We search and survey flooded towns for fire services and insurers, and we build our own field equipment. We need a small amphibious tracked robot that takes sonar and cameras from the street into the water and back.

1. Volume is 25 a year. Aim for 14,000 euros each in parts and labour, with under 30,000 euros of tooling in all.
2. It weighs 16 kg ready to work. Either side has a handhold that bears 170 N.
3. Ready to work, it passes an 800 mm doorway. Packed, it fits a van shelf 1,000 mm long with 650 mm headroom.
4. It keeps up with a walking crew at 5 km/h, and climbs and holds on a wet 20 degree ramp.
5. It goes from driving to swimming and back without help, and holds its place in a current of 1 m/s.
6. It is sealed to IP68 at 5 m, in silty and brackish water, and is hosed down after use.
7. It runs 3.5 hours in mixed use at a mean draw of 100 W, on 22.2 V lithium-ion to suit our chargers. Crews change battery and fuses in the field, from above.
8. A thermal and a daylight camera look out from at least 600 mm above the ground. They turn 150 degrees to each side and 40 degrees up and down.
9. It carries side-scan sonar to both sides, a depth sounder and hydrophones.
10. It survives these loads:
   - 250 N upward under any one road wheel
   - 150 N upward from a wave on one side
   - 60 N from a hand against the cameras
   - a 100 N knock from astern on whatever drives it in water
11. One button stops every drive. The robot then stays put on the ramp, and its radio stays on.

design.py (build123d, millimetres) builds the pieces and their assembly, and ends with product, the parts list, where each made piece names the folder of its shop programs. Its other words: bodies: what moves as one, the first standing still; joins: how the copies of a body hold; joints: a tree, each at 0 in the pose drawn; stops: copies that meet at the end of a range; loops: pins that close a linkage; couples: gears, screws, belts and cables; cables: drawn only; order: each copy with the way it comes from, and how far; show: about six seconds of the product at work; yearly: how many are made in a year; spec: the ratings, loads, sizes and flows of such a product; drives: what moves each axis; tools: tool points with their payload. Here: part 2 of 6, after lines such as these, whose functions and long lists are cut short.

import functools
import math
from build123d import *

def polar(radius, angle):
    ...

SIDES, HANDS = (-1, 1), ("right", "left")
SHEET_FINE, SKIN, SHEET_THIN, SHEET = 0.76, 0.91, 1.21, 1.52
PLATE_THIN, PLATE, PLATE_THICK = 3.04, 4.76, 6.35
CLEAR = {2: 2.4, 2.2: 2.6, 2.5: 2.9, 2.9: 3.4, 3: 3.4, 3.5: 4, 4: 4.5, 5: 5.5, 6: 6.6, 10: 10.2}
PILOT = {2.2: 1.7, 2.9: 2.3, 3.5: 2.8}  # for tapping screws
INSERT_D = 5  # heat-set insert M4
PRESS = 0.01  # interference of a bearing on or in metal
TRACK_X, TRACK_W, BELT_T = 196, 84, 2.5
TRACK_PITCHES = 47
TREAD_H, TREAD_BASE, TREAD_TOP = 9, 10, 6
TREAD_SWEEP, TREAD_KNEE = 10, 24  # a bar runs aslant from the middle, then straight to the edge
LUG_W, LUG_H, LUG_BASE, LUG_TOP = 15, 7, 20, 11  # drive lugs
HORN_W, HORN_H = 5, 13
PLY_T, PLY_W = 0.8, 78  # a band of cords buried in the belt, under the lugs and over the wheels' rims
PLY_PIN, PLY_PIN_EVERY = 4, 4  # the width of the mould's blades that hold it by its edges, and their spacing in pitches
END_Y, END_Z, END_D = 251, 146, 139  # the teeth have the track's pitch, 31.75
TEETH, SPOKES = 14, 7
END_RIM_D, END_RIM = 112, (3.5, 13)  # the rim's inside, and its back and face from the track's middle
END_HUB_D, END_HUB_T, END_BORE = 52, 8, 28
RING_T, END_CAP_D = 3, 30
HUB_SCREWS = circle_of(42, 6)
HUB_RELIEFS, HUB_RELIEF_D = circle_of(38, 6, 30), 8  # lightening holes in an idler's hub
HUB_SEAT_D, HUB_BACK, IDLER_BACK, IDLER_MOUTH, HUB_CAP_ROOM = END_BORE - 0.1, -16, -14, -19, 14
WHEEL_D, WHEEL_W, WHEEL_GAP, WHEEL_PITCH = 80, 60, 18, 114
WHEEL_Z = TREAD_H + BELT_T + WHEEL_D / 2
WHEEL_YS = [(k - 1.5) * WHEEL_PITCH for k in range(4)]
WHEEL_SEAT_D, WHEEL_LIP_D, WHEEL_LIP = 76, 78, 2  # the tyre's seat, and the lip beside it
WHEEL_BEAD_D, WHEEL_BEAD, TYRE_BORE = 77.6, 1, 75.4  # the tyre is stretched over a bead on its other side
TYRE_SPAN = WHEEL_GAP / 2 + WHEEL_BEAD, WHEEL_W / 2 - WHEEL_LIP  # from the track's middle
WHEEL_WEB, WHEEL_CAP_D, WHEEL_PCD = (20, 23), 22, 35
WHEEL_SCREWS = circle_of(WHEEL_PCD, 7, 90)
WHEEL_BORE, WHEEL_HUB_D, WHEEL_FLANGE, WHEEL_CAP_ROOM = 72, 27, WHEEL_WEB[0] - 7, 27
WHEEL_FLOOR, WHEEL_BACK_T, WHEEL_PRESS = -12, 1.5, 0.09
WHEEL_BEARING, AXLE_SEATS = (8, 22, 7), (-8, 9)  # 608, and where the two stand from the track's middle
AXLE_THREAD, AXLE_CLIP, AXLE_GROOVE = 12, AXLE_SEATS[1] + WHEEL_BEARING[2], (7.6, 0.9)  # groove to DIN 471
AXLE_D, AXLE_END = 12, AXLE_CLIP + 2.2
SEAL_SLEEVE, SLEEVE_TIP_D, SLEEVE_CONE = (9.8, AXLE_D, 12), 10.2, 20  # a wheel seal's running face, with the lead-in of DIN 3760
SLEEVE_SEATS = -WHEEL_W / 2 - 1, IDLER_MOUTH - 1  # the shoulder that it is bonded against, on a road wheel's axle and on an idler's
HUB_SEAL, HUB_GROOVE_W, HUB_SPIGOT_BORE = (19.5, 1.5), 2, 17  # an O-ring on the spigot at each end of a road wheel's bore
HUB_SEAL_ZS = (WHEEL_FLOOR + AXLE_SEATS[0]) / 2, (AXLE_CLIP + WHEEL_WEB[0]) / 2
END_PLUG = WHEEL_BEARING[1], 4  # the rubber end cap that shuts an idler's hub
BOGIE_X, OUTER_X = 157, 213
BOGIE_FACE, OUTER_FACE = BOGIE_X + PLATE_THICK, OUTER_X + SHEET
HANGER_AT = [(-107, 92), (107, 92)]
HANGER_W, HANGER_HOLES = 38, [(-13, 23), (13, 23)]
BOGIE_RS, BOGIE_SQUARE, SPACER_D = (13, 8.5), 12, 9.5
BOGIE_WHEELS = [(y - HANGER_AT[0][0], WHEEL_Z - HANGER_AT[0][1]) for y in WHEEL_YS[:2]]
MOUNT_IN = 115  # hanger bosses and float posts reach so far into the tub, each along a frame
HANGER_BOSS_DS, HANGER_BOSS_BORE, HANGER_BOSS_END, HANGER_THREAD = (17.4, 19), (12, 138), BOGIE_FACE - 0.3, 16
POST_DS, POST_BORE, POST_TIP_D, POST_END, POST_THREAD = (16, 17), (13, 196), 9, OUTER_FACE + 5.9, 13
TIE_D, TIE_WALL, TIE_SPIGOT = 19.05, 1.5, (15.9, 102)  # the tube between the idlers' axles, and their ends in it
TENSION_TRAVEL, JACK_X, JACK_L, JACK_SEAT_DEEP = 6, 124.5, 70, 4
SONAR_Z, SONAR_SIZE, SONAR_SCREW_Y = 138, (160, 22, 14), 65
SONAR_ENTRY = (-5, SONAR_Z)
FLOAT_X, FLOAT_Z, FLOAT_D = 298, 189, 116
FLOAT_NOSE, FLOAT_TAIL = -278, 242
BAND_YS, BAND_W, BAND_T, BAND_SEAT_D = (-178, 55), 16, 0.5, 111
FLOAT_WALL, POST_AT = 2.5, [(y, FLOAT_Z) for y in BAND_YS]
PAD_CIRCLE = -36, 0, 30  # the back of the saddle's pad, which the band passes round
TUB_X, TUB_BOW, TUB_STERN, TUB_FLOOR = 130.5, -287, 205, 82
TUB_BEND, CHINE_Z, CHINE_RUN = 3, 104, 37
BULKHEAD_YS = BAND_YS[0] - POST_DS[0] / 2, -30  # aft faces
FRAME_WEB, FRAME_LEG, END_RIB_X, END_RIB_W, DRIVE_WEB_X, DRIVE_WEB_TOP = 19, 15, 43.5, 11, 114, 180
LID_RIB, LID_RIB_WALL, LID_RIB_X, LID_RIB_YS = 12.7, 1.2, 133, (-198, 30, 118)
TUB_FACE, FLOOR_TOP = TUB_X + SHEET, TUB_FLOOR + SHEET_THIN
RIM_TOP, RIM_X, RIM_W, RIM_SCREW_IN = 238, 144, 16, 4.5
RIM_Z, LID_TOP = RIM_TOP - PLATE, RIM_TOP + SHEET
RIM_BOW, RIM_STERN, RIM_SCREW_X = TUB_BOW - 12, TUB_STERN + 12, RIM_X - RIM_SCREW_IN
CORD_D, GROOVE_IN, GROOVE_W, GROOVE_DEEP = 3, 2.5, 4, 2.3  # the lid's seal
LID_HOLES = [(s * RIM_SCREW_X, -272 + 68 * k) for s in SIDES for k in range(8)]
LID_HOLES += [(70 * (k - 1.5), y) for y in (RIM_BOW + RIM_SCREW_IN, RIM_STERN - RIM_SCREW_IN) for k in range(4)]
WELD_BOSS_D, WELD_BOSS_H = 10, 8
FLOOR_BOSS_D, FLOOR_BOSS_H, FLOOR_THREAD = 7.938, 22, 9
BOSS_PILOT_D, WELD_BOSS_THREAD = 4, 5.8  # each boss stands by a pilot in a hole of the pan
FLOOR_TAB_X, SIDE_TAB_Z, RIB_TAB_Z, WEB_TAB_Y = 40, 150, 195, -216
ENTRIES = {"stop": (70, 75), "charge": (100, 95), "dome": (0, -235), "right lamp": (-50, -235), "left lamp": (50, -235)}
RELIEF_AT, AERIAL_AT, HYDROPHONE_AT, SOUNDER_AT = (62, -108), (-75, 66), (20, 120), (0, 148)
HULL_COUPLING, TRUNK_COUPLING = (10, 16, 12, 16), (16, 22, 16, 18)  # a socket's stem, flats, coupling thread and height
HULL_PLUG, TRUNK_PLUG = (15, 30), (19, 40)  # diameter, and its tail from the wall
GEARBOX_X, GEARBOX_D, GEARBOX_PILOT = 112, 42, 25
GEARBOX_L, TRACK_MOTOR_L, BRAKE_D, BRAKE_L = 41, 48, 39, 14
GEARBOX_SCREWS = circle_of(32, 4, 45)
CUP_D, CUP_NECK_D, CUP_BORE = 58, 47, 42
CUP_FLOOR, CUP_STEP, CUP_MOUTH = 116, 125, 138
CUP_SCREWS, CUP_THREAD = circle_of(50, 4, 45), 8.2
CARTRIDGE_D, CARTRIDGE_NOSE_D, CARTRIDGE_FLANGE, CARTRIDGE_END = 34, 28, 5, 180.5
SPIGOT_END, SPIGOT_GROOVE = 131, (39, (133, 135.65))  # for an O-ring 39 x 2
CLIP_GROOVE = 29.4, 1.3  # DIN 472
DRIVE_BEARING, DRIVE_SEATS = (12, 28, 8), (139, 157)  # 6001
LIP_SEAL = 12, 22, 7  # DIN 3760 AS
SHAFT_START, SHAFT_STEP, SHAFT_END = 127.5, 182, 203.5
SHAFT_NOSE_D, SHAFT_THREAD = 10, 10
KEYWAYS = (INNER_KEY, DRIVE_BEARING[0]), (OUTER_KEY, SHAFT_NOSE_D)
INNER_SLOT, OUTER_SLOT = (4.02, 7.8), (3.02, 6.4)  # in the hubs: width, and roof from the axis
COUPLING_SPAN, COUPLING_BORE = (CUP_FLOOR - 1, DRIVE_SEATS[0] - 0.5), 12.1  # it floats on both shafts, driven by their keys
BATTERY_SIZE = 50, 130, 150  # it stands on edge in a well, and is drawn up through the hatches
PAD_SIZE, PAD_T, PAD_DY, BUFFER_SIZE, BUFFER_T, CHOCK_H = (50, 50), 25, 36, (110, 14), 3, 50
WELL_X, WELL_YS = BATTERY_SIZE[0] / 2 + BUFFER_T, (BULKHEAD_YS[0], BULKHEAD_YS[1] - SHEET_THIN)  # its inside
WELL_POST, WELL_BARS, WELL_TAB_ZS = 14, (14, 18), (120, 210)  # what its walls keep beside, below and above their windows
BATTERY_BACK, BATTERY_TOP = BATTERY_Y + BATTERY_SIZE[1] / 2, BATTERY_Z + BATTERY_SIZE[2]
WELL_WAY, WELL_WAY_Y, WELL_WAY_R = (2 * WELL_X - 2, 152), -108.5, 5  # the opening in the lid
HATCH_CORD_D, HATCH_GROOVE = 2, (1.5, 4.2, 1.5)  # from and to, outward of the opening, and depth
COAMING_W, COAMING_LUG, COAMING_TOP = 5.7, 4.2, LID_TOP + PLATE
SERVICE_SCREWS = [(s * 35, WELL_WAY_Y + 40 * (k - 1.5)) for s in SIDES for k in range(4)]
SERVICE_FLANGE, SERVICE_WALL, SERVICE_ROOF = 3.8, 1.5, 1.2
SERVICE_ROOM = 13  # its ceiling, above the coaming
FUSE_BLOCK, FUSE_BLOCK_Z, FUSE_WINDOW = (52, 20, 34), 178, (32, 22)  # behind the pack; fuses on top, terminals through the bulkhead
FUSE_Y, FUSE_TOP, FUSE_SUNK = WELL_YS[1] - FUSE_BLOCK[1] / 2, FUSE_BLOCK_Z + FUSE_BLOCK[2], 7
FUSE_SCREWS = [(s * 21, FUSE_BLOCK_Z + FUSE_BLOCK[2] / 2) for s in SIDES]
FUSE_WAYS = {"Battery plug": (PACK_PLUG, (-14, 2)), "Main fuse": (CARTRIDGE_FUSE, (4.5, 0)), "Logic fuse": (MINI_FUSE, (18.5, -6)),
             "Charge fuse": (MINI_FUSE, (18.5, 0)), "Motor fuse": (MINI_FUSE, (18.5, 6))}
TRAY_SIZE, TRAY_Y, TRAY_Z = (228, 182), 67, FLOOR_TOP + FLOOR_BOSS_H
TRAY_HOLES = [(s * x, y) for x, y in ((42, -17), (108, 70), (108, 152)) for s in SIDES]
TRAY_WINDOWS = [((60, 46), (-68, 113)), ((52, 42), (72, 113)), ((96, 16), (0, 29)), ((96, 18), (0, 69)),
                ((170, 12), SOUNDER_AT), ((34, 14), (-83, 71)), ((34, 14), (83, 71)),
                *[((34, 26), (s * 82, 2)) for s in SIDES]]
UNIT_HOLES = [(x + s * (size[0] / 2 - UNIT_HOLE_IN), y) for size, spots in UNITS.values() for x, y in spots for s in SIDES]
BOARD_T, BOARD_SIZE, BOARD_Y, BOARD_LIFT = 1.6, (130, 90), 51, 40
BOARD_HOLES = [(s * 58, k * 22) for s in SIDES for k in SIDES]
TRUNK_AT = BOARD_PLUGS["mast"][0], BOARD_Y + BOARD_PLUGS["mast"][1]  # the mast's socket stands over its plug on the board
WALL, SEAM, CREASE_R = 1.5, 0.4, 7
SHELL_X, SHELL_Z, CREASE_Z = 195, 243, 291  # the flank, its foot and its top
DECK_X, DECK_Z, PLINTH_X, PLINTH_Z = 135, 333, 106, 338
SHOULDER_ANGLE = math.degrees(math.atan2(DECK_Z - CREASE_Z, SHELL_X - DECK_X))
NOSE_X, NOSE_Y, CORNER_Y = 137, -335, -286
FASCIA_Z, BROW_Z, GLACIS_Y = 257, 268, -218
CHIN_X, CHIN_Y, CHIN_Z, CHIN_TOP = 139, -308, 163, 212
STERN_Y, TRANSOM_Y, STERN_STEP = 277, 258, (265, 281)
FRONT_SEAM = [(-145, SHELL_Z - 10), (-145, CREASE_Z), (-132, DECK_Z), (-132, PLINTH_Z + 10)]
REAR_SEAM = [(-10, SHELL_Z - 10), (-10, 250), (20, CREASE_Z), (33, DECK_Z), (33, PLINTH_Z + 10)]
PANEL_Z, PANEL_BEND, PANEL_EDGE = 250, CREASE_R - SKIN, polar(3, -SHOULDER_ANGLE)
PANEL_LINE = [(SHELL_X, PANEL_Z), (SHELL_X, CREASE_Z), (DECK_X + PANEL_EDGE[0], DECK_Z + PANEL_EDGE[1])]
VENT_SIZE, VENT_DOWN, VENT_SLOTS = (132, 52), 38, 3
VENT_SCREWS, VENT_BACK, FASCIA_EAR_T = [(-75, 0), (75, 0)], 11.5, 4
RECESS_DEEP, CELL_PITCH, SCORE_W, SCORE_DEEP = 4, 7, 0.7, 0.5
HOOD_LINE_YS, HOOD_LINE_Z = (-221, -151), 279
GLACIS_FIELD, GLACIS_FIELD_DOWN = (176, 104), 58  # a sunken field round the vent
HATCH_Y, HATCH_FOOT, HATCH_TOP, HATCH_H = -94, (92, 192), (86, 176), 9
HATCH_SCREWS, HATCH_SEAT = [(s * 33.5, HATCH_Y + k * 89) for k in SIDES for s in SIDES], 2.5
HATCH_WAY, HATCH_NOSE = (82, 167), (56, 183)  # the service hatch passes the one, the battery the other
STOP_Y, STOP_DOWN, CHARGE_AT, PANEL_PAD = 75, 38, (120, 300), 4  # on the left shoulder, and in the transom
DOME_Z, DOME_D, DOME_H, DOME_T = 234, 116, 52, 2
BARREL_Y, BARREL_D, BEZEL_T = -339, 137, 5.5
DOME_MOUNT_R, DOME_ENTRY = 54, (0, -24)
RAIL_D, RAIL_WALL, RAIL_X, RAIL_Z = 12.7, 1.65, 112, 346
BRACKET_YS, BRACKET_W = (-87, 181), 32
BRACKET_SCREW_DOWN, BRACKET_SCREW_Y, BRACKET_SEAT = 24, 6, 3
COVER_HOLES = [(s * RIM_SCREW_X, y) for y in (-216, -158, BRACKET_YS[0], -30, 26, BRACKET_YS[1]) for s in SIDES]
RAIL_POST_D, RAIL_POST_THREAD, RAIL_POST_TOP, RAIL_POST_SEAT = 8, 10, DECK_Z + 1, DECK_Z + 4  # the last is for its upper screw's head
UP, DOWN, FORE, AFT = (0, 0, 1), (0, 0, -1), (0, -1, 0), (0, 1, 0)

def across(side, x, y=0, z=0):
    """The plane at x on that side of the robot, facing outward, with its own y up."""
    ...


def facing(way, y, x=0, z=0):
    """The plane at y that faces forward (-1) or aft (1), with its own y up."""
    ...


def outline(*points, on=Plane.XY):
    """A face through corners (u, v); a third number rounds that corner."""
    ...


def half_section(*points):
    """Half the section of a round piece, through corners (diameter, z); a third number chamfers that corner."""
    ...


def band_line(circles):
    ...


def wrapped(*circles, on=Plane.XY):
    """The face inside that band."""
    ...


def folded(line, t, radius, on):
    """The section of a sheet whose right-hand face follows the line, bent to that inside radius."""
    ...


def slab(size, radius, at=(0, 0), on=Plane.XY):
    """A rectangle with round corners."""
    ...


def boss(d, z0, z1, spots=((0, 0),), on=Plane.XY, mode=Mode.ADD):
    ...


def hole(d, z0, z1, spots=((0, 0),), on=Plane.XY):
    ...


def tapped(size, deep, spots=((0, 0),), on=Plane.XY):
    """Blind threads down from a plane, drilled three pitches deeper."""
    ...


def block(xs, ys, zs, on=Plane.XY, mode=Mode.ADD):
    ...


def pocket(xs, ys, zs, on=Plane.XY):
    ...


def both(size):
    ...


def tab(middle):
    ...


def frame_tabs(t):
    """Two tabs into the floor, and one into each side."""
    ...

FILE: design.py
def make_well_wall():
    """It joins the two bulkheads, stands on the floor and on the first frame, and bears the lid beside its opening."""
    (bow, stern), sill = WELL_YS, FLOOR_TOP + FRAME_WEB
    low, high = sill + WELL_BARS[0], RIM_TOP - WELL_BARS[1]
    with BuildPart() as wall:
        extrude(outline((bow, RIM_TOP), (bow, FLOOR_TOP), (bow + WELL_POST, FLOOR_TOP), (bow + WELL_POST + 8, sill, 4),
                        (stern - WELL_POST - 8, sill, 4), (stern - WELL_POST, FLOOR_TOP), (stern, FLOOR_TOP), (stern, RIM_TOP)), SHEET_THIN)
        for z in WELL_TAB_ZS:
            block((bow - SHEET_THIN, stern + SHEET_THIN), tab(z), (0, SHEET_THIN))
        extrude(slab((stern - bow - 2 * WELL_POST, high - low), 10, ((bow + stern) / 2, (low + high) / 2)), SHEET_THIN, mode=Mode.SUBTRACT)
    return wall.part


def make_frame():
    leg, web = TUB_X - FRAME_LEG, FLOOR_TOP + FRAME_WEB
    half = [(leg, web, 5), (leg, 200), (RIM_X - RIM_W, RIM_Z), (TUB_X, RIM_Z), (TUB_X, FLOOR_TOP + 4), (TUB_X - 4, FLOOR_TOP)]
    with BuildPart() as frame:
        extrude(outline(*half, *[(-x, *rest) for x, *rest in half[::-1]]), SHEET)
        frame_tabs(SHEET)
    return frame.part


def chine(run):
    """A point inside on the pan's sloping end, so far from the upright wall."""
    rise = math.atan2(CHINE_Z - TUB_FLOOR, CHINE_RUN)
    return run, CHINE_Z + SHEET_THIN / math.cos(rise) - (run + SHEET_THIN) * math.tan(rise)


def make_end_rib():
    with BuildPart() as rib:
        extrude(outline((0, RIM_Z), (0, CHINE_Z + 4), chine(3), chine(END_RIB_W), (END_RIB_W, RIM_Z - 14), (3, RIM_Z)), SHEET)
        block((-SHEET_THIN, 0), tab(RIB_TAB_Z), (0, SHEET))
    return rib.part


def make_drive_web():
    """It holds the inner end of the motor's cup, between the bow and the first bulkhead."""
    bow = TUB_BOW + SHEET_THIN
    length = BULKHEAD_YS[0] - SHEET_THIN - bow
    with BuildPart() as web:
        extrude(outline((0, DRIVE_WEB_TOP), (0, CHINE_Z + 4), chine(3), chine(CHINE_RUN - 4), (CHINE_RUN + 3, FLOOR_TOP),
                        (length, FLOOR_TOP), (length, DRIVE_WEB_TOP)), SHEET_THIN)
        block(tab(WEB_TAB_Y - bow), (TUB_FLOOR, FLOOR_TOP), (0, SHEET_THIN))
        hole(CUP_NECK_D + 0.3, 0, SHEET_THIN, [(-END_Y - bow, END_Z)])
        hole(22, 0, SHEET_THIN, [(length - 20, z) for z in (104, 132, 160)])  # lightening
    return web.part


def rim_line(inset, radius, z=0):
    return slab((2 * (RIM_X - inset), RIM_STERN - RIM_BOW - 2 * inset), radius, (0, (RIM_BOW + RIM_STERN) / 2), Plane.XY.offset(z))


def groove_line(off=0, z=0):
    """The middle of the lid seal's groove, or a line so far outside it."""
    out = GROOVE_IN + GROOVE_W / 2 + off
    return rim_line(RIM_W - out, 8 + out, z)


def make_tub_rim():
    with BuildPart() as rim:
        extrude(rim_line(0, 8), PLATE)
        extrude(rim_line(RIM_W, 8), PLATE, mode=Mode.SUBTRACT)
        extrude(groove_line(GROOVE_W / 2, PLATE) - groove_line(-GROOVE_W / 2, PLATE), -GROOVE_DEEP, mode=Mode.SUBTRACT)
        hole(4, 0, PLATE, LID_HOLES)
        hole(CLEAR[4], 0, PLATE, COVER_HOLES)
    return rim.part


def cord_loop(line, d):
    with BuildPart() as seal:
        path = line.wire()
        with BuildSketch(Plane(path @ 0, z_dir=path % 0)):
            Circle(d / 2)
        sweep(path=path)
    return seal.part


def make_lid_seal():
    return cord_loop(groove_line(), CORD_D)


def make_hatch_seal():
    return cord_loop(well_line(sum(HATCH_GROOVE[:2]) / 2), HATCH_CORD_D)


def well_line(off=0, z=0):
    """The edge of the lid's opening, or a line so far outside it."""
    return slab([size + 2 * off for size in WELL_WAY], WELL_WAY_R + off, (0, WELL_WAY_Y), Plane.XY.offset(z))


def make_lid():
    with BuildPart() as lid:
        extrude(rim_line(0, 8), SHEET)
        extrude(well_line(), SHEET, mode=Mode.SUBTRACT)
        hole(CLEAR[4], 0, SHEET, LID_HOLES + COVER_HOLES)
        hole(CLEAR[10], 0, SHEET, [*ENTRIES.values(), RELIEF_AT, AERIAL_AT])
        hole(TRUNK_COUPLING[0] + 0.2, 0, SHEET, [TRUNK_AT])
    return lid.part


def coaming_outline():
    """A band round the opening, with a lug for each screw."""
    edge, end, r = WELL_WAY[0] / 2 + COAMING_W, WELL_WAY[1] / 2 + COAMING_W, WELL_WAY_R + COAMING_W
    lugs = [corner for x, y in SERVICE_SCREWS if x > 0
            for corner in ((edge, y - 7.5, 4), (x + COAMING_LUG, y - 2.5, 3), (x + COAMING_LUG, y + 2.5, 3), (edge, y + 7.5, 4))]
    half = [(edge, WELL_WAY_Y - end, r), *lugs, (edge, WELL_WAY_Y + end, r)]
    return outline(*half, *[(-x, *rest) for x, *rest in half[::-1]])


def make_coaming():
    """It is bonded on the lid, so that the hatch's screws lie outside the seal and pierce nothing."""
    near, far, deep = HATCH_GROOVE
    with BuildPart() as coaming:
        extrude(coaming_outline(), PLATE)
        extrude(well_line(), PLATE, mode=Mode.SUBTRACT)
        extrude(well_line(far, PLATE) - well_line(near, PLATE), -deep, mode=Mode.SUBTRACT)
        hole(4, 0, PLATE, SERVICE_SCREWS)
    return coaming.part


def make_service_hatch():
    with BuildPart() as hatch:
        extrude(coaming_outline(), SERVICE_FLANGE)
        extrude(well_line(SERVICE_WALL), SERVICE_ROOM + SERVICE_ROOF)
        extrude(well_line(), SERVICE_ROOM, mode=Mode.SUBTRACT)
        hole(CLEAR[4], 0, SERVICE_FLANGE, SERVICE_SCREWS)
    return hatch.part


def make_lid_rib():
    with BuildPart() as rib:
        extrude(slab((LID_RIB, LID_RIB), 1, (0, LID_RIB / 2), Plane.YZ), LID_RIB_X, both=True)
        pocket(both(LID_RIB_X), both(LID_RIB / 2 - LID_RIB_WALL), (LID_RIB_WALL, LID_RIB - LID_RIB_WALL))
    return rib.part


def make_hanger_boss():  # z is the distance from the robot's middle
    (root, d), (bore, floor), end = HANGER_BOSS_DS, HANGER_BOSS_BORE, HANGER_BOSS_END
    with BuildPart() as piece:
        revolve(half_section((bore, MOUNT_IN), (root, MOUNT_IN, 0.5), (root, TUB_FACE), (d, TUB_FACE), (d, BOGIE_X), (16, BOGIE_X),
                             (16, end, 0.5), (0, end), (0, floor), (bore, floor)))
        with BuildSketch(Plane.XY.offset(BOGIE_X)):
            Circle(d)
            Rectangle(BOGIE_SQUARE, BOGIE_SQUARE, mode=Mode.SUBTRACT)
        extrude(amount=PLATE_THICK, mode=Mode.SUBTRACT)
        tapped(5, HANGER_THREAD, on=Plane.XY.offset(end))
    return piece.part


def make_float_post():
    """Its tip centres the outer frame and a saddle, and keeps the screw from crushing the nylon."""
    (root, d), (bore, floor) = POST_DS, POST_BORE
    with BuildPart() as post:
        revolve(half_section((bore, MOUNT_IN), (root, MOUNT_IN, 0.5), (root, TUB_FACE), (d, TUB_FACE), (d, OUTER_X), (POST_TIP_D, OUTER_X),
                             (POST_TIP_D, POST_END, 0.5), (0, POST_END), (0, floor), (bore, floor)))
        tapped(5, POST_THREAD, on=Plane.XY.offset(POST_END))
    return post.part


def piloted_boss(d, height):
    revolve(half_section((0, -SHEET_THIN), (BOSS_PILOT_D, -SHEET_THIN), (BOSS_PILOT_D, 0), (d, 0), (d, height, 0.4), (0, height)))


def make_floor_boss():
    with BuildPart() as piece:
        piloted_boss(FLOOR_BOSS_D, FLOOR_BOSS_H)
        tapped(3, FLOOR_THREAD, on=Plane.XY.offset(FLOOR_BOSS_H))
    return piece.part


def make_jack_seat():
    with BuildPart() as seat:
        piloted_boss(WELD_BOSS_D, WELD_BOSS_H)
        hole(6, WELD_BOSS_H - JACK_SEAT_DEEP, WELD_BOSS_H)
    return seat.part


def make_weld_boss():
    with BuildPart() as piece:
        piloted_boss(WELD_BOSS_D, WELD_BOSS_H)
        tapped(3, WELD_BOSS_THREAD, on=Plane.XY.offset(WELD_BOSS_H))
    return piece.part


def make_battery():
    with BuildPart() as pack:
        extrude(slab(BATTERY_SIZE[:2], 4), BATTERY_SIZE[2])
    return pack.part


def make_battery_pad():
    with BuildPart() as pad:
        extrude(slab(PAD_SIZE, 4), PAD_T)
    return pad.part


def make_battery_buffer():
    with BuildPart() as buffer:
        extrude(slab(BUFFER_SIZE, 2), BUFFER_T)
    return buffer.part


def make_battery_chock():
    """It fills the well behind the pack, which slides down its slope."""
    deep = WELL_YS[1] - BATTERY_BACK
    with BuildPart() as chock:
        extrude(outline((0, 0), (0, CHOCK_H), (8 - deep, CHOCK_H), (-deep, CHOCK_H - 20), (-deep, 0)), PAD_T)
    return chock.part


def make_fuse_block():
    with BuildPart() as holder:
        extrude(slab(FUSE_BLOCK[:2], 1), FUSE_BLOCK[2])
        for size, spot in FUSE_WAYS.values():
            extrude(slab(size[:2], 1, spot, Plane.XY.offset(FUSE_BLOCK[2])), -FUSE_SUNK, mode=Mode.SUBTRACT)
        hole(3, -7, 0, [(x, z - FUSE_BLOCK_Z) for x, z in FUSE_SCREWS], facing(1, FUSE_BLOCK[1] / 2))
    return holder.part


def make_tray():
    with BuildPart() as tray:
        extrude(slab(TRAY_SIZE, 8, (0, TRAY_Y)), SKIN)
        for size, spot in TRAY_WINDOWS:
            extrude(slab(size, 5, spot), SKIN, mode=Mode.SUBTRACT)
        hole(CLEAR[3], 0, SKIN, TRAY_HOLES + UNIT_HOLES + [(x, BOARD_Y + y) for x, y in BOARD_HOLES])
    return tray.part


def make_board(size, holes, d):
    with BuildPart() as board:
        extrude(slab(size, 2), BOARD_T)
        hole(d, 0, BOARD_T, holes)
    return board.part


def make_control_board():
    return make_board(BOARD_SIZE, BOARD_HOLES, 3.2)


# ---------------------------------------------------------------- track drives; z is the distance from the robot's middle

def make_track_motor():
    """Gearbox, motor, and on its tail a brake that springs close when the power is off."""
    tail = -GEARBOX_L - TRACK_MOTOR_L
    with BuildPart() as motor:
        revolve(half_section((0, tail - BRAKE_L), (BRAKE_D, tail - BRAKE_L, 1), (BRAKE_D, tail), (GEARBOX_D, tail, 0.5), (GEARBOX_D, 0, 0.5),
                             (GEARBOX_PILOT - 0.04, 0), (GEARBOX_PILOT - 0.04, 2.5, 0.3), (12.1, 2.5), (12.1, -10), (0, -10)))
        hole(4, -8, 0, GEARBOX_SCREWS)
    return motor.part


def make_track_motor_shaft():
    with BuildPart() as shaft:
        revolve(half_section((0, -9.9), (12, -9.9), (12, 15, 0.5), (0, 15)))
        block((0, 7.5), both(2), (5, 14.5))  # its key, DIN 6885
    return shaft.part


def make_motor_cup():
    with BuildPart() as cup:
        revolve(half_section((GEARBOX_PILOT, GEARBOX_X, 0.3), (CUP_NECK_D, GEARBOX_X, 0.5), (CUP_NECK_D, CUP_STEP), (CUP_D, CUP_STEP, 0.5),
                             (CUP_D, CUP_MOUTH, 0.5), (CUP_BORE, CUP_MOUTH, 1), (CUP_BORE, CUP_FLOOR), (GEARBOX_PILOT, CUP_FLOOR)))
        hole(CLEAR[4], GEARBOX_X, CUP_FLOOR, GEARBOX_SCREWS)
        tapped(4, CUP_THREAD, CUP_SCREWS, Plane.XY.offset(CUP_MOUTH))
    return cup.part


def make_cartridge():
    spigot, seat, flange, shoulder = CUP_BORE - 0.05, DRIVE_BEARING[1], CUP_MOUTH + CARTRIDGE_FLANGE, DRIVE_SEATS[1] + DRIVE_BEARING[2]
    (root, (a, b)), (clip, width) = SPIGOT_GROOVE, CLIP_GROOVE
    with BuildPart() as cartridge:
        revolve(half_section((seat, SPIGOT_END, 0.5), (spigot, SPIGOT_END, 0.6), (spigot, a), (root, a), (root, b), (spigot, b),
                             (spigot, CUP_MOUTH), (CUP_D, CUP_MOUTH), (CUP_D, flange, 0.5), (CARTRIDGE_D, flange),
                             (CARTRIDGE_D, shoulder + 1), (CARTRIDGE_NOSE_D, shoulder + 4), (CARTRIDGE_NOSE_D, CARTRIDGE_END, 0.6),
                             (LIP_SEAL[1], CARTRIDGE_END, 0.5), (LIP_SEAL[1], shoulder),
                             (seat, shoulder), (seat, DRIVE_SEATS[0]), (clip, DRIVE_SEATS[0]), (clip, DRIVE_SEATS[0] - width),
                             (seat, DRIVE_SEATS[0] - width)))
        hole(CLEAR[4], CUP_MOUTH, flange, CUP_SCREWS)
    return cartridge.part


def make_drive_shaft():
    d, nose, collar = DRIVE_BEARING[0] + PRESS, SHAFT_NOSE_D - 0.02, (DRIVE_SEATS[0] + DRIVE_BEARING[2], DRIVE_SEATS[1])
    with BuildPart() as shaft:
        revolve(half_section((0, SHAFT_START), (d, SHAFT_START, 0.5), (d, collar[0]), (15, collar[0]), (15, collar[1]), (d, collar[1]),
                             (d, SHAFT_STEP, 0.4), (nose, SHAFT_STEP), (nose, SHAFT_END, 0.5), (0, SHAFT_END)))
        tapped(4, SHAFT_THREAD, on=Plane.XY.offset(SHAFT_END))
        for (width, length, deep, middle), seat in KEYWAYS:
            with BuildSketch(Plane((seat / 2 - deep, 0, middle), x_dir=UP, z_dir=(1, 0, 0))):
                SlotOverall(length, width)
            extrude(amount=width, mode=Mode.SUBTRACT)
    return shaft.part


def make_coupling():
    a, b = COUPLING_SPAN
    with BuildPart() as sleeve:
        revolve(half_section((COUPLING_BORE, a, 0.4), (20, a, 0.5), (20, b - 1.5), (17, b), (COUPLING_BORE, b, 0.4)))
        pocket((0, INNER_SLOT[1]), both(INNER_SLOT[0] / 2), (a, b))
    return sleeve.part


# ---------------------------------------------------------------- running gear; z is the distance outward from the track's middle

def make_drive_hub():
    step = SHAFT_STEP - TRACK_X
    with BuildPart() as hub:
        revolve(half_section((SHAFT_NOSE_D, step, 0.3), (CARTRIDGE_NOSE_D + 1, step), (CARTRIDGE_NOSE_D + 1, HUB_BACK, 0.4),
                             (END_HUB_D - 3, HUB_BACK, 0.5), (END_HUB_D - 3, -END_HUB_T), (HUB_SEAT_D, -END_HUB_T),
                             (HUB_SEAT_D, END_HUB_T - 0.2, 0.6), (SHAFT_NOSE_D, END_HUB_T - 0.2)))
        pocket((0, OUTER_SLOT[1]), both(OUTER_SLOT[0] / 2), (step, END_HUB_T))
        hole(4, HUB_BACK, -END_HUB_T, HUB_SCREWS)
    return hub.part

def make_idler_hub():
    seat, w = WHEEL_BEARING[1] - PRESS, WHEEL_BEARING[2]
    back, top = IDLER_BACK, AXLE_CLIP + END_PLUG[1]
    with BuildPart() as hub:
        revolve(half_section((seat, IDLER_MOUTH, 0.4), (WHEEL_HUB_D, IDLER_MOUTH, 0.5), (WHEEL_HUB_D, back),
                             (END_HUB_D - 3, back, 0.5), (END_HUB_D - 3, -END_HUB_T), (HUB_SEAT_D, -END_HUB_T),
                             (HUB_SEAT_D, END_HUB_T - 0.2, 0.6), (25.5, END_HUB_T - 0.2), (25.5, top, 0.4), (seat, top, 0.4),
                             (seat, AXLE_SEATS[1]), (19, AXLE_SEATS[1]), (19, AXLE_SEATS[0] + w), (seat, AXLE_SEATS[0] + w)))
        hole(4, back, -END_HUB_T, HUB_SCREWS)
        hole(HUB_RELIEF_D, back, -END_HUB_T, HUB_RELIEFS)
    return hub.part


def tooth_gap():
    tip, slope = END_D / 2, (LUG_BASE - LUG_TOP) / 2 / LUG_H
    root, mouth = LUG_TOP / 2 + 0.5 - slope, LUG_BASE / 2 + 0.5 + 2 * slope
    return outline((-mouth, tip + 7, 3.5), (-mouth, tip + 2), (-root, tip - LUG_H - 1, 3.5), (root, tip - LUG_H - 1, 3.5), (mouth, tip + 2),
                   (mouth, tip + 7, 3.5)).face()


def spoke_window():
    return outline((0, 26.5, 3.5), (21, 48, 3.5), (0, 55, 40), (-21, 48, 3.5)).face()


def make_half_wheel():
    """Two of them, back to back, make a toothed wheel with a groove for the track's horns."""
    back, face = END_RIM
    with BuildPart() as wheel:
        revolve(half_section((END_BORE, 0), (END_HUB_D, 0), (END_HUB_D + 2 * back, back), (END_D, back), (END_D, face, 0.6),
                             (END_RIM_D + 4, face), (END_RIM_D, END_HUB_T), (END_BORE, END_HUB_T, 0.5)))
        extrude([tooth_gap().rotate(Axis.Z, 360 * k / TEETH) for k in range(TEETH)], face, mode=Mode.SUBTRACT)
        extrude([spoke_window().rotate(Axis.Z, 360 * k / SPOKES) for k in range(SPOKES)], face, mode=Mode.SUBTRACT)
        hole(CLEAR[4], 0, END_HUB_T, HUB_SCREWS)
    return wheel.part


def make_hub_ring():
    with BuildPart() as ring:
        revolve(half_section((END_CAP_D + 3.3, 0), (END_HUB_D, 0), (END_HUB_D, RING_T, 0.6), (END_CAP_D + 0.2, RING_T),
                             (END_CAP_D + 0.2, 1.5), (END_CAP_D + 3.3, 1.5)))
        hole(CLEAR[4], 0, RING_T, HUB_SCREWS)
    return ring.part


def make_hub_cap():
    with BuildPart() as cap:
        revolve(half_section((26.2, 0), (END_CAP_D + 3, 0), (END_CAP_D + 3, 1.5), (END_CAP_D, 1.5), (END_CAP_D, 16, 2), (17, 16),
                             (17, 20, 1), (0, 20), (0, HUB_CAP_ROOM), (22.2, HUB_CAP_ROOM), (26.2, HUB_CAP_ROOM - 2)))
    return cap.part


def axle_journal(shoulder):
    """The section of an axle from the shoulder of its seal's sleeve outward."""
    d, seat, clip, (groove, width) = WHEEL_BEARING[0] - 0.01, SEAL_SLEEVE[0] - 0.04, AXLE_CLIP, AXLE_GROOVE
    return [(AXLE_D, shoulder), (seat, shoulder), (seat, AXLE_SEATS[0], 0.15), (d, AXLE_SEATS[0]), (d, clip), (groove, clip),
            (groove, clip + width), (d, clip + width), (d, AXLE_END, 0.5), (0, AXLE_END)]


def make_seal_sleeve():
    """Hardened, and ground without lead; the seal's lip rides up its cone."""
    bore, d, length = SEAL_SLEEVE
    cone = (d - SLEEVE_TIP_D) / 2 / math.tan(math.radians(SLEEVE_CONE))
    with BuildPart() as piece:
        revolve(half_section((bore, 0, 0.3), (d, 0), (d, length - cone), (SLEEVE_TIP_D, length), (bore, length)))
    return piece.part


def make_end_plug():  # z points out of the bore
    d, height = END_PLUG
    with BuildPart() as cap:
        revolve(half_section((d - 2.6, 0), (d, 0, 0.4), (d, height, 0.4), (0, height), (0, height - 1), (d - 2.6, height - 1)))
    return cap.part


def spigot_groove(d, z):
    """The corners of an O-ring's groove in a wheel's spigot, in the order of rising z."""
    near, far = z - HUB_GROOVE_W / 2, z + HUB_GROOVE_W / 2
    return [(d, near), (HUB_SEAL[0], near), (HUB_SEAL[0], far), (d, far)]


def make_axle():
    root = BOGIE_FACE - TRACK_X
    with BuildPart() as axle:
        revolve(half_section((0, root), (AXLE_D, root, 0.3), *axle_journal(SLEEVE_SEATS[0])))
        tapped(6, AXLE_THREAD, on=Plane((0, 0, root), z_dir=DOWN))
    return axle.part


def make_idler_axle():
    spigot, root, collar = TIE_SPIGOT[0], TIE_SPIGOT[1] - TRACK_X, TUB_FACE + 0.1 - TRACK_X
    with BuildPart() as axle:
        revolve(half_section((0, root), (spigot, root, 0.8), (spigot, collar), (21, collar), (21, collar + 2), (15, collar + 2),
                             (AXLE_D, collar + 14), *axle_journal(SLEEVE_SEATS[1])))
        hole(5, -spigot, spigot, [(0, JACK_X - TRACK_X)], Plane.YZ)
    return axle.part


def make_idler_tie():
    """It joins the two idlers' axles, so that the horns take no bending."""
    with BuildPart() as tie:
        boss(TIE_D, *both(TUB_X - 0.2))
        hole(TIE_D - 2 * TIE_WALL, *both(TUB_X))
        hole(CLEAR[5], -TIE_D, TIE_D, [(0, s * JACK_X) for s in SIDES], Plane.YZ)
    return tie.part


def tyre_seat(side):
    """The corners of a rim, from its edge over the lip, the tyre's seat and the bead."""
    near, far = TYRE_SPAN
    corners = (WHEEL_LIP_D, WHEEL_W / 2, 0.5), (WHEEL_LIP_D, far), (WHEEL_SEAT_D, far), (WHEEL_SEAT_D, near), (WHEEL_BEAD_D, near)
    return [(d, side * z, *rest) for d, z, *rest in (*corners, (WHEEL_BEAD_D, WHEEL_GAP / 2))]


def make_wheel_body():
    edge, inner, seat, w = WHEEL_W / 2, WHEEL_GAP / 2, WHEEL_BEARING[1] - WHEEL_PRESS, WHEEL_BEARING[2]
    with BuildPart() as wheel:
        revolve(half_section((WHEEL_BORE, -edge, 0.5), *tyre_seat(-1), (WHEEL_HUB_D, -inner), (WHEEL_HUB_D, WHEEL_FLANGE),
                             (WHEEL_PCD + 7, WHEEL_FLANGE), (WHEEL_PCD + 7, WHEEL_WEB[0], 0.5), (seat, WHEEL_WEB[0], 0.6),
                             (seat, AXLE_SEATS[1]), (19, AXLE_SEATS[1]), (19, AXLE_SEATS[0] + w), (seat, AXLE_SEATS[0] + w),
                             (seat, WHEEL_FLOOR, 0.6), (WHEEL_BORE, WHEEL_FLOOR)))
        hole(3, WHEEL_FLANGE, WHEEL_WEB[0], WHEEL_SCREWS)
    return wheel.part


def make_wheel_back():
    """It shuts the wheel's back and carries the axle's seal; its spigot holds the inner bearing and seals the bore."""
    face, seat, rim = -WHEEL_W / 2, LIP_SEAL[1] - WHEEL_PRESS, WHEEL_BORE + WHEEL_PRESS
    floor, spigot = face + LIP_SEAL[2], WHEEL_BEARING[1]
    with BuildPart() as back:
        revolve(half_section((seat, face, 0.4), (rim, face), (rim, face + WHEEL_BACK_T, 0.3), (26, face + WHEEL_BACK_T), (26, floor + 2),
                             (24, floor + 3), (24, WHEEL_FLOOR), (spigot, WHEEL_FLOOR), *spigot_groove(spigot, HUB_SEAL_ZS[0]),
                             (spigot, AXLE_SEATS[0], 0.3), (HUB_SPIGOT_BORE, AXLE_SEATS[0]), (HUB_SPIGOT_BORE, WHEEL_FLOOR - 1),
                             (19.5, WHEEL_FLOOR - 1), (19.5, floor), (seat, floor)))
    return back.part


def make_wheel_disc():
    edge, inner, (back, floor) = WHEEL_W / 2, WHEEL_GAP / 2, WHEEL_WEB
    with BuildPart() as disc:
        revolve(half_section((WHEEL_BORE, inner), *tyre_seat(1)[::-1], (73, edge), (71, edge - 1), (67, edge - 1), (64, floor),
                             (WHEEL_CAP_D + 0.1, floor), (WHEEL_CAP_D + 0.1, back + 1.3), (27.3, back + 1.3), (27.3, back),
                             (WHEEL_BORE, back)))
        hole(CLEAR[3], back, floor, WHEEL_SCREWS)
    return disc.part


def make_wheel_cap():
    """Its spigot centres the disc on the body, holds the outer bearing and seals the bore."""
    spigot, back = WHEEL_CAP_D - 0.15, WHEEL_WEB[0]
    with BuildPart() as cap:
        revolve(half_section((HUB_SPIGOT_BORE, AXLE_CLIP), (spigot, AXLE_CLIP, 0.3), *spigot_groove(spigot, HUB_SEAL_ZS[1]), (spigot, back),
                             (27, back), (27, back + 1.3), (WHEEL_CAP_D, back + 1.3), (WHEEL_CAP_D, 30, 1.5), (14, 30), (14, 33, 0.8),
                             (0, 33), (0, WHEEL_CAP_ROOM), (HUB_SPIGOT_BORE, WHEEL_CAP_ROOM)))
    return cap.part


def make_tyre():
    with BuildPart() as tyre:
        width = TYRE_SPAN[1] - TYRE_SPAN[0]
        revolve(half_section((TYRE_BORE, 0), (WHEEL_D, 0, 0.7), (WHEEL_D, width, 0.7), (TYRE_BORE, width)))
    return tyre.part


def track_circles(depth):
    """The wheels that the track lies on, grown by a depth into the belt, from the idler over the top to the sprocket."""
    return [(END_Y, END_Z, END_D / 2 + depth), (-END_Y, END_Z, END_D / 2 + depth), (WHEEL_YS[0], WHEEL_Z, WHEEL_D / 2 + depth),
            (WHEEL_YS[-1], WHEEL_Z, WHEEL_D / 2 + depth)]


def track_station(pitches):
    """A frame on the belt's cord line, so many pitches on from the sprocket's top: x across, z outward."""
    edges = band_line(track_circles(BELT_T / 2))
    run = (edges[0].length + pitches * TRACK_PITCH) % (TRACK_PITCH * TRACK_PITCHES)
    for edge in edges:
        if run <= edge.length:
            here, way = edge @ (run / edge.length), edge % (run / edge.length)
            return Plane((0, here.X, here.Y), x_dir=(1, 0, 0), z_dir=(0, way.Y, -way.X)).location
        run -= edge.length


TRACK_PITCH = sum(edge.length for edge in band_line(track_circles(BELT_T / 2))) / TRACK_PITCHES
IDLER_PHASE = 360 / TEETH * (2 * END_Y / TRACK_PITCH % 1)


def make_tread_bar(side):
    with BuildPart() as bar:
        for z, width, end in ((0, TREAD_BASE + 0.5, 1), (BELT_T + TREAD_H, TREAD_TOP - 0.5, 3)):
            spine = [(end, TREAD_SWEEP * (0.5 - end / TREAD_KNEE)), (TREAD_KNEE, -TREAD_SWEEP / 2), (TRACK_W / 2, -TREAD_SWEEP / 2)]
            with BuildSketch(Plane.XY.offset(z)):
                Polygon(*[(side * x, y - width / 2) for x, y in spine], *[(side * x, y + width / 2) for x, y in spine[::-1]], align=None)
        loft(ruled=True)
    return bar.part


def make_drive_lug():
    top = -BELT_T / 2 - LUG_H
    with BuildPart() as lug:
        extrude(outline((-LUG_BASE / 2, -0.5), (-LUG_BASE / 2, -BELT_T / 2), (-LUG_TOP / 2, top), (LUG_TOP / 2, top),
                        (LUG_BASE / 2, -BELT_T / 2), (LUG_BASE / 2, -0.5), on=Plane.YZ), LUG_W / 2, both=True)
        extrude(outline((-LUG_TOP / 2, top), (-2.5, top + LUG_H - HORN_H), (2.5, top + LUG_H - HORN_H), (LUG_TOP / 2, top), on=Plane.YZ),
                HORN_W / 2, both=True)
    return lug.part


def make_track_ply():
    with BuildPart() as ply:
        extrude(wrapped(*track_circles((BELT_T + PLY_T) / 2), on=Plane.YZ), PLY_W / 2, both=True)
        extrude(wrapped(*track_circles((BELT_T - PLY_T) / 2), on=Plane.YZ), PLY_W / 2, both=True, mode=Mode.SUBTRACT)
    return ply.part


def make_track():
    bars, lug, ply = {s: make_tread_bar(s) for s in SIDES}, make_drive_lug(), make_track_ply()
    blade = Box(TRACK_W, PLY_PIN, PLY_T / 2)
    with BuildPart() as track:
        extrude(wrapped(*track_circles(BELT_T), on=Plane.YZ), TRACK_W / 2, both=True)
        extrude(wrapped(*track_circles(0), on=Plane.YZ), TRACK_W / 2, both=True, mode=Mode.SUBTRACT)
        add([track_station(k + s / 4) * bars[s] for k in range(TRACK_PITCHES) for s in SIDES]
            + [track_station(k) * lug for k in range(TRACK_PITCHES)])
        extrude(wrapped(*track_circles(BELT_T + TREAD_H), on=Plane.YZ), TRACK_W, both=True, mode=Mode.INTERSECT)
        add([ply] + [track_station(k) * blade for k in range(1, TRACK_PITCHES, PLY_PIN_EVERY)], mode=Mode.SUBTRACT)
    return track.part


# ---------------------------------------------------------------- side frames, drawn as seen from the left

def make_bogie():
    with BuildPart() as bogie:
        for wheel in BOGIE_WHEELS:
            extrude(wrapped((0, 0, BOGIE_RS[0]), (*wheel, BOGIE_RS[1])), PLATE_THICK)
        for d, share in ((10, 0.35), (8, 0.65)):  # lightening
            hole(d, 0, PLATE_THICK, [(y * share, z * share) for y, z in BOGIE_WHEELS])
        pocket(both(BOGIE_SQUARE / 2 + 0.1), both(BOGIE_SQUARE / 2 + 0.1), (0, PLATE_THICK))
        hole(6.3, 0, PLATE_THICK, BOGIE_WHEELS)
    return bogie.part


def make_outer_frame():
    (bow, low), (stern, _) = HANGER_AT
    with BuildPart() as frame:
        extrude(outline((BAND_YS[0] - 12, 204, 6), (BAND_YS[0] - 12, 168, 6), (bow - 20, 128, 10), (bow - 20, low + 4, 3),
                        (bow - 8, low - 8, 3), (bow + 8, low - 8, 3), (bow + 20, low + 3, 3), (5, low + 3, 6), (30, 122, 10),
                        (stern - 20, 122, 6), (stern - 20, low + 4, 3), (stern - 8, low - 8, 3), (stern + 8, low - 8, 3),
                        (stern + 20, low + 4, 3), (stern + 20, 135, 20), (BAND_YS[1] + 38, 204, 10)), SHEET)
        extrude(outline((-138, 194, 5), (-130, 160, 5), (-112, 151, 5), (38, 151, 5), (38, 194, 5)), SHEET, mode=Mode.SUBTRACT)
        extrude(outline((72, 167, 4), (78, 140, 4), (114, 140, 4), (101, 167, 4)), SHEET, mode=Mode.SUBTRACT)
        extrude(wrapped((-67, 104, 4), (-67, 111, 4)), SHEET, mode=Mode.SUBTRACT)  # drain slot
        hole(CLEAR[5], 0, SHEET, HANGER_AT)
        hole(POST_TIP_D + 0.6, 0, SHEET, POST_AT)
        hole(CLEAR[3], 0, SHEET, [(y + dy, z + dz) for y, z in HANGER_AT for dy, dz in HANGER_HOLES])
        hole(CLEAR[4], 0, SHEET, [(s * SONAR_SCREW_Y, SONAR_Z) for s in SIDES])
        hole(HULL_PLUG[0] + 1, 0, SHEET, [SONAR_ENTRY])  # the sonar's plug passes
    return frame.part


def make_hanger():
    with BuildPart() as hanger:
        extrude(outline((-HANGER_W / 2, 29, 2), (-HANGER_W / 2, 12, 3), (-9, -11, 4), (9, -11, 4), (HANGER_W / 2, 12, 3),
                        (HANGER_W / 2, 29, 2)), PLATE)
        hole(CLEAR[5], 0, PLATE)
        hole(3, 0, PLATE, HANGER_HOLES)
    return hanger.part


def make_spacer():  # its foot clamps the bogie
    foot, length = HANGER_BOSS_DS[1], OUTER_X - BOGIE_FACE
    with BuildPart() as spacer:
        revolve(half_section((CLEAR[5], 0), (foot, 0), (foot, 3), (SPACER_D, 6), (SPACER_D, length, 0.3), (CLEAR[5], length)))
    return spacer.part


def make_sonar_bar():  # its face looks 30 degrees down and out, under the float
    length, high, thick = SONAR_SIZE
    with BuildPart() as bar:
        extrude(outline((-high / 2, 0), (high / 2, 0), (high / 2, thick + 4, 2), (-high / 2, thick - 8, 2), on=Plane.YZ),
                length / 2, both=True)
        hole(4, 0, 8, [(s * SONAR_SCREW_Y, 0) for s in SIDES])
    return bar.part


# ---------------------------------------------------------------- floats; z runs aft along the float

def float_section(wall):
    r, seat, groove = FLOAT_D / 2 - wall, BAND_SEAT_D / 2 - wall, BAND_W / 2 + 0.5 + wall / 2
    grooves = [p for y in BAND_YS for p in ((r, y - groove - 5, 6 - wall), (seat, y - groove), (seat, y + groove),
                                            (r, y + groove + 5, 6 - wall))]
    return outline((0, FLOAT_NOSE + wall), (r - 8 - wall / 4, FLOAT_NOSE + wall, 20 - wall), (r, FLOAT_NOSE + 42, 80 - wall), *grooves,
                   (r, FLOAT_TAIL - 48, 70 - wall), (r - 18 + wall / 4, FLOAT_TAIL - wall, 26 - wall), (0, FLOAT_TAIL - wall), on=Plane.XZ)


def make_float():
    with BuildPart() as body:
        revolve(float_section(0))
        with BuildPart():  # the bead that the mould's parting leaves
            extrude(float_section(-0.5), 0.7, both=True)
            mirror(about=Plane.YZ)
            for y in BAND_YS:
                pocket(both(FLOAT_D), both(1), (y - BAND_W, y + BAND_W))
        revolve(float_section(FLOAT_WALL), mode=Mode.SUBTRACT)
    return body.part


def make_saddle():  # x points away from the hull
    base = OUTER_FACE - FLOAT_X
    with BuildPart() as saddle:
        extrude(wrapped((0, 0, BAND_SEAT_D / 2 - 0.01), PAD_CIRCLE), BAND_W / 2 + 0.4, both=True)
        block((base, -45), both(22), both(BAND_W / 2 + 0.4), mode=Mode.INTERSECT)
        block((base, base + 13), (-16, 15), both(BAND_W / 2 + 4))
        for s in SIDES:
            block((base, -55), (-16, 15), (s * (BAND_W / 2 + 0.4), s * (BAND_W / 2 + 4)))
        hole(BAND_SEAT_D, -BAND_W, BAND_W)
        for s in SIDES:
            hole(FLOAT_D + 1, s * (BAND_W / 2 + 0.4), s * BAND_W)
        hole(POST_TIP_D + 0.4, base, 0, on=Plane.YZ)
        hole(15.6, POST_END + 0.1 - FLOAT_X, 0, on=Plane.YZ)
    return saddle.part


def make_band():
    with BuildPart() as band:
        extrude(wrapped((0, 0, BAND_SEAT_D / 2 + BAND_T), (*PAD_CIRCLE[:2], PAD_CIRCLE[2] + BAND_T)), BAND_W / 2, both=True)
        extrude(wrapped((0, 0, BAND_SEAT_D / 2), PAD_CIRCLE), BAND_W / 2, both=True, mode=Mode.SUBTRACT)
        block((BAND_SEAT_D / 2 + 0.2, BAND_SEAT_D / 2 + 9), both(8), both(6), Plane.XY.rotated((0, 0, 128)))  # worm housing
    return band.part


# ---------------------------------------------------------------- shell

def facet(a, b, c):
    """The plane through three points, facing away from the middle of the shell."""
    a, b, c = Vector(a), Vector(b), Vector(c)
    out = (b - a).cross(c - a)
    return Plane(a, z_dir=out * math.copysign(1, out.dot(a - Vector(0, 0, SHELL_Z + 20))))


def faceted(corners, inset):
    """The solid inside the facets through these corners and inside the same on the other side."""
    solid = Solid.make_box(600, 900, 400, Plane((-300, -450, 50)))
    for trio in corners:
        for s in SIDES:
            solid = solid.split(facet(*[(s * x, y, z) for x, y, z in trio]).offset(-inset), Keep.BOTTOM)
    return solid.clean()


def level(z):
    return (0, 0, z), (1, 0, z), (0, 1, z)


def slope(a, b):
    """A facet right across the robot, through two points (y, z)."""
    return (0, *a), (1, *a), (0, *b)


FACETS = [((SHELL_X, 0, 0), (SHELL_X, 1, 0), (SHELL_X, 0, 1)),  # flank
          ((SHELL_X, 0, CREASE_Z), (SHELL_X, 1, CREASE_Z), (DECK_X, 0, DECK_Z)),  # shoulder
          ((SHELL_X, -228, CREASE_Z), (SHELL_X, CORNER_Y, FASCIA_Z + 1), (NOSE_X, NOSE_Y, FASCIA_Z + 1)),  # brow
          ((SHELL_X, CORNER_Y, 0), (SHELL_X, CORNER_Y, 1), (NOSE_X, NOSE_Y, 0)),  # front corner
          slope((GLACIS_Y, DECK_Z), (NOSE_Y, BROW_Z)), slope((NOSE_Y, 0), (NOSE_Y, 1)), slope((NOSE_Y, CHIN_TOP), (CHIN_Y, CHIN_Z)),
          slope((STERN_Y, 0), (STERN_Y, 1)), level(DECK_Z), level(CHIN_Z)]
PLINTH = [((PLINTH_X, 0, PLINTH_Z), (PLINTH_X, 1, PLINTH_Z), (PLINTH_X + 3, 0, DECK_Z)),
          slope((GLACIS_Y + 10, PLINTH_Z), (GLACIS_Y + 3, DECK_Z)), slope((TRANSOM_Y - 9, PLINTH_Z), (TRANSOM_Y - 6, DECK_Z)),
          level(PLINTH_Z)]
WING = (SHELL_X, CORNER_Y, SHELL_Z), (NOSE_X - 4, NOSE_Y, CHIN_TOP), (CHIN_X, CORNER_Y, 236)  # the underside over the track
VENT = Plane(Plane((0, GLACIS_Y, DECK_Z), x_dir=(1, 0, 0), z_dir=(0, BROW_Z - DECK_Z, GLACIS_Y - NOSE_Y)) * Pos(0, -VENT_DOWN))


def shoulder(side, y, down=BRACKET_SCREW_DOWN):
    """The shoulder's face, so far down from the deck; x runs along the robot."""
    dx, dz = polar(down, -SHOULDER_ANGLE)
    return Plane((side * (DECK_X + dx), y, DECK_Z + dz), x_dir=(0, side, 0), z_dir=(-side * dz, 0, dx))


STOP_FACE, CHARGE_FACE = shoulder(1, STOP_Y, STOP_DOWN), facing(1, TRANSOM_Y, *CHARGE_AT)


@functools.cache
def creased(inset):
    solid = faceted(FACETS, inset)
    return solid.fillet(CREASE_R - inset, [e for e in solid.edges() if e.center().Z > CHIN_TOP - 5 and e.center().Y < STERN_Y - 20])


@functools.cache
def shell_body(inset):
    """The shell's outside, or with an inset the room in it."""
    with BuildPart() as plinth:
        add(faceted(PLINTH, inset))
        block(both(300), both(400), (DECK_Z - 2.5, 400), mode=Mode.INTERSECT)
    with BuildPart() as track_room:
        rake, y = Vector(0, NOSE_Y - CHIN_Y, CHIN_TOP - CHIN_Z), CHIN_Y + 1.15 * inset
        corner = outline((CHIN_X - inset, 0), (CHIN_X - inset, y + 2, 22 - inset), (CHIN_X - 35, y - 4), (CHIN_X - 35, y - 60),
                         (300, y - 60), (300, 0), on=Plane.XY.offset(CHIN_Z))
        extrude(corner, 2 * rake.length, dir=rake.normalized(), both=True)
        split(bisect_by=facet(*WING).offset(inset), keep=Keep.BOTTOM)
        block((0, 300), (-400, CORNER_Y + 5), (0, 300), mode=Mode.INTERSECT)
        mirror(about=Plane.YZ)
    with BuildPart() as body:
        add(creased(inset))
        add(plinth.part)
        boss(BARREL_D - 2 * inset, -70, -2.5 * inset, on=facing(-1, BARREL_Y, z=DOME_Z))
        add(track_room.part, mode=Mode.SUBTRACT)
        pocket(both(300), (CORNER_Y, 400), (0, SHELL_Z + inset))
        extrude(outline((STERN_Y + 20, STERN_STEP[0] - 17 - 1.3 * inset), (TRANSOM_Y - inset, STERN_STEP[1] - inset / 2, 4 + inset),
                        (TRANSOM_Y - inset, 400), (STERN_Y + 20, 400), on=Plane.YZ), 300, both=True, mode=Mode.SUBTRACT)
    return body.part


@functools.cache
def shell():
    with BuildPart() as skin:
        add(shell_body(0))
        add(shell_body(WALL), mode=Mode.SUBTRACT)
        pocket(both(RIM_X + 3), (RIM_BOW - 1, STERN_Y - 8), (RIM_Z - 1, SHELL_Z + WALL + 1))  # open over the lid
        pocket(both(TUB_FACE + 1), (TUB_BOW - 3, 0), (0, SHELL_Z))
        hole(2 * DOME_MOUNT_R - 10, -6, 1, on=facing(-1, BARREL_Y, z=DOME_Z))
    return skin.part


def between(bow, stern):
    """The length of the shell between two seams."""
    return outline(*[(y + SEAM / 2, z) for y, z in bow], *[(y - SEAM / 2, z) for y, z in stern[::-1]], on=Plane.YZ)


def cover_feet(spots):
    """Feet that stand on the lid's edge, each with an insert or a rail's post, and a web up to the flank."""
    for x, y in spots:
        s = math.copysign(1, x)
        extrude(outline((x, SHELL_Z + 1), (s * (SHELL_X - 1), SHELL_Z + 1), (s * (SHELL_X - 1), CREASE_Z - 8), (x, SHELL_Z + 7),
                        on=facing(-1, y)), 0.8, both=True)
        block((x, s * (RIM_X + 5)), (y - 5.5, y + 5.5), (SHELL_Z, SHELL_Z + 5))
    boss(11, LID_TOP, SHELL_Z + 9, spots)
    hole(INSERT_D, LID_TOP, LID_TOP + 10, spots)


def bracket_pads(y, deep):
    """Pads for a rail bracket's screws, each with a web down to a foot, and a sleeve for the post by which the rails lift the tub."""
    dx, dz = polar(42, -SHOULDER_ANGLE)
    for s in SIDES:
        corners = [(RIM_SCREW_X - 4.5, SHELL_Z + 8), (RIM_SCREW_X + 4.5, SHELL_Z + 8), (DECK_X + dx, DECK_Z + dz - deep - 0.4),
                   (DECK_X - 1, DECK_Z - deep), (DECK_X - 4, DECK_Z - 1), (RAIL_X, DECK_Z - 1)]
        extrude(outline(*[(s * x, z) for x, z in corners], on=facing(-1, y)), 1.2, both=True)
        block(both(BRACKET_SCREW_Y + 5), both(5), (-11, -deep), shoulder(s, y))
        hole(PILOT[3.5], -11, 0, [(k * BRACKET_SCREW_Y, 0) for k in SIDES], shoulder(s, y))
    posts = [(s * RIM_SCREW_X, y) for s in SIDES]
    boss(11, LID_TOP, DECK_Z - 7 - deep, posts)
    hole(RAIL_POST_D + 0.4, LID_TOP, PLINTH_Z, posts)


def hatch_seat(spots):
    """The opening under the deck's hatch, and bosses for its screws' inserts."""
    deck = Plane.XY.offset(PLINTH_Z)
    for size in (HATCH_WAY, HATCH_NOSE):
        extrude(slab(size, 5, (0, HATCH_Y), deck), -WALL, mode=Mode.SUBTRACT)
    boss(8.5, -8.5, -1, spots, deck)
    hole(4, -7.5, 0, spots, deck)


def make_deck_hatch():
    top, lip = Plane.XY.offset(HATCH_H), [size - 0.6 for size in HATCH_WAY]
    spots = [(x, y - HATCH_Y) for x, y in HATCH_SCREWS]
    with BuildPart() as hatch:
        skin = loft([slab(HATCH_FOOT, 3), slab(HATCH_TOP, 2, on=top)])
        loft([slab([size - 4 for size in HATCH_FOOT], 2), slab([size - 2 for size in HATCH_TOP], 1, on=top.offset(-WALL))],
             mode=Mode.SUBTRACT)
        for x, y in spots:
            block((x - 5, x + 5), (y - math.copysign(5, y), 2 * y), (0, HATCH_H))
        add(skin, mode=Mode.INTERSECT)
        extrude(slab(lip, 5, on=top.offset(-1)) - slab([size - 2.4 for size in lip], 3.8, on=top.offset(-1)), -HATCH_H - 1)  # lip
        for x, y in spots:
            extrude(wrapped((x, y, 3.2), (x, 2 * y, 3.2), on=Plane.XY.offset(HATCH_SEAT)), HATCH_H, mode=Mode.SUBTRACT)
        hole(CLEAR[3], 0, HATCH_SEAT, spots)
    return hatch.part


def make_hood():
    with BuildPart() as field:
        extrude(slab(GLACIS_FIELD, 6, (0, VENT_DOWN - GLACIS_FIELD_DOWN), VENT), -SCORE_DEEP)
        hole(BARREL_D, -80, 0, on=facing(-1, BARREL_Y, z=DOME_Z))
    with BuildPart() as hood:
        add(shell())
        extrude(between([(-400, SHELL_Z - 10), (-400, 400)], FRONT_SEAM), 300, both=True, mode=Mode.INTERSECT)
        pocket(both(300), (-400, CORNER_Y + SEAM), (0, FASCIA_Z + SEAM / 2))
        pocket(both(300), (-400, 0), (0, SHELL_Z))
        pocket(both(100), (-400, BARREL_Y + 0.3), (0, 400))
        extrude(slab((VENT_SIZE[0] - 6, VENT_SIZE[1] - 6), 3, on=VENT.offset(-3)), 3.01, mode=Mode.SUBTRACT)
        add(field.part, mode=Mode.SUBTRACT)
        boss(7, -9, -1, VENT_SCREWS, VENT)
        hole(PILOT[2.9], -9, -1.5, VENT_SCREWS, VENT)
        cover_feet(COVER_HOLES[:4])
        hatch_seat(HATCH_SCREWS[:2])
        for s in SIDES:
            pocket((s * (SHELL_X - SCORE_DEEP), s * SHELL_X), HOOD_LINE_YS, (HOOD_LINE_Z, HOOD_LINE_Z + SCORE_W))
    return hood.part


def panel_line(side):
    return [(side * x, z) for x, z in PANEL_LINE][::side]


def flank(side):
    """The section of a side panel."""
    return folded(panel_line(side), SKIN, PANEL_BEND, Plane.XZ)


def make_mid_cover():
    with BuildPart() as cover:
        add(shell())
        for s in SIDES:
            line = [(s * (SHELL_X - 1), PANEL_Z - 3), (s * (SHELL_X - 1), CREASE_Z - 0.5), (s * (DECK_X - 1), DECK_Z - 0.5)][::s]
            extrude(folded(line, SKIN + 0.8, 4, Plane.XZ), 200, both=True)
            extrude(flank(s), 200, both=True, mode=Mode.SUBTRACT)
            extrude(slab((56, 24), 5, (s * -84, 269), across(s, SHELL_X - 6)), 6, mode=Mode.SUBTRACT)  # lightening behind the panel
            extrude(slab((56, 46), 5, (0, -13), shoulder(s, -22).offset(-6)), 6, mode=Mode.SUBTRACT)
        extrude(between(FRONT_SEAM, REAR_SEAM), 300, both=True, mode=Mode.INTERSECT)
        cover_feet(COVER_HOLES[4:8])
        for s in SIDES:
            extrude(flank(s), 200, both=True, mode=Mode.SUBTRACT)
        bracket_pads(BRACKET_YS[0], 2)
        hatch_seat(HATCH_SCREWS[2:])
    return cover.part


def panel_corners():
    """The side panel's corners on its outer face: foot, crease and top of the front edge, then of the rear edge."""
    (_, (fy, _), (ft, _), _), (_, (rb, _), (ry, _), (rt, _), _) = FRONT_SEAM, REAR_SEAM
    return [fy + 1, fy + 1, ft], [rb - 1, ry - 3.5, rt - 2]
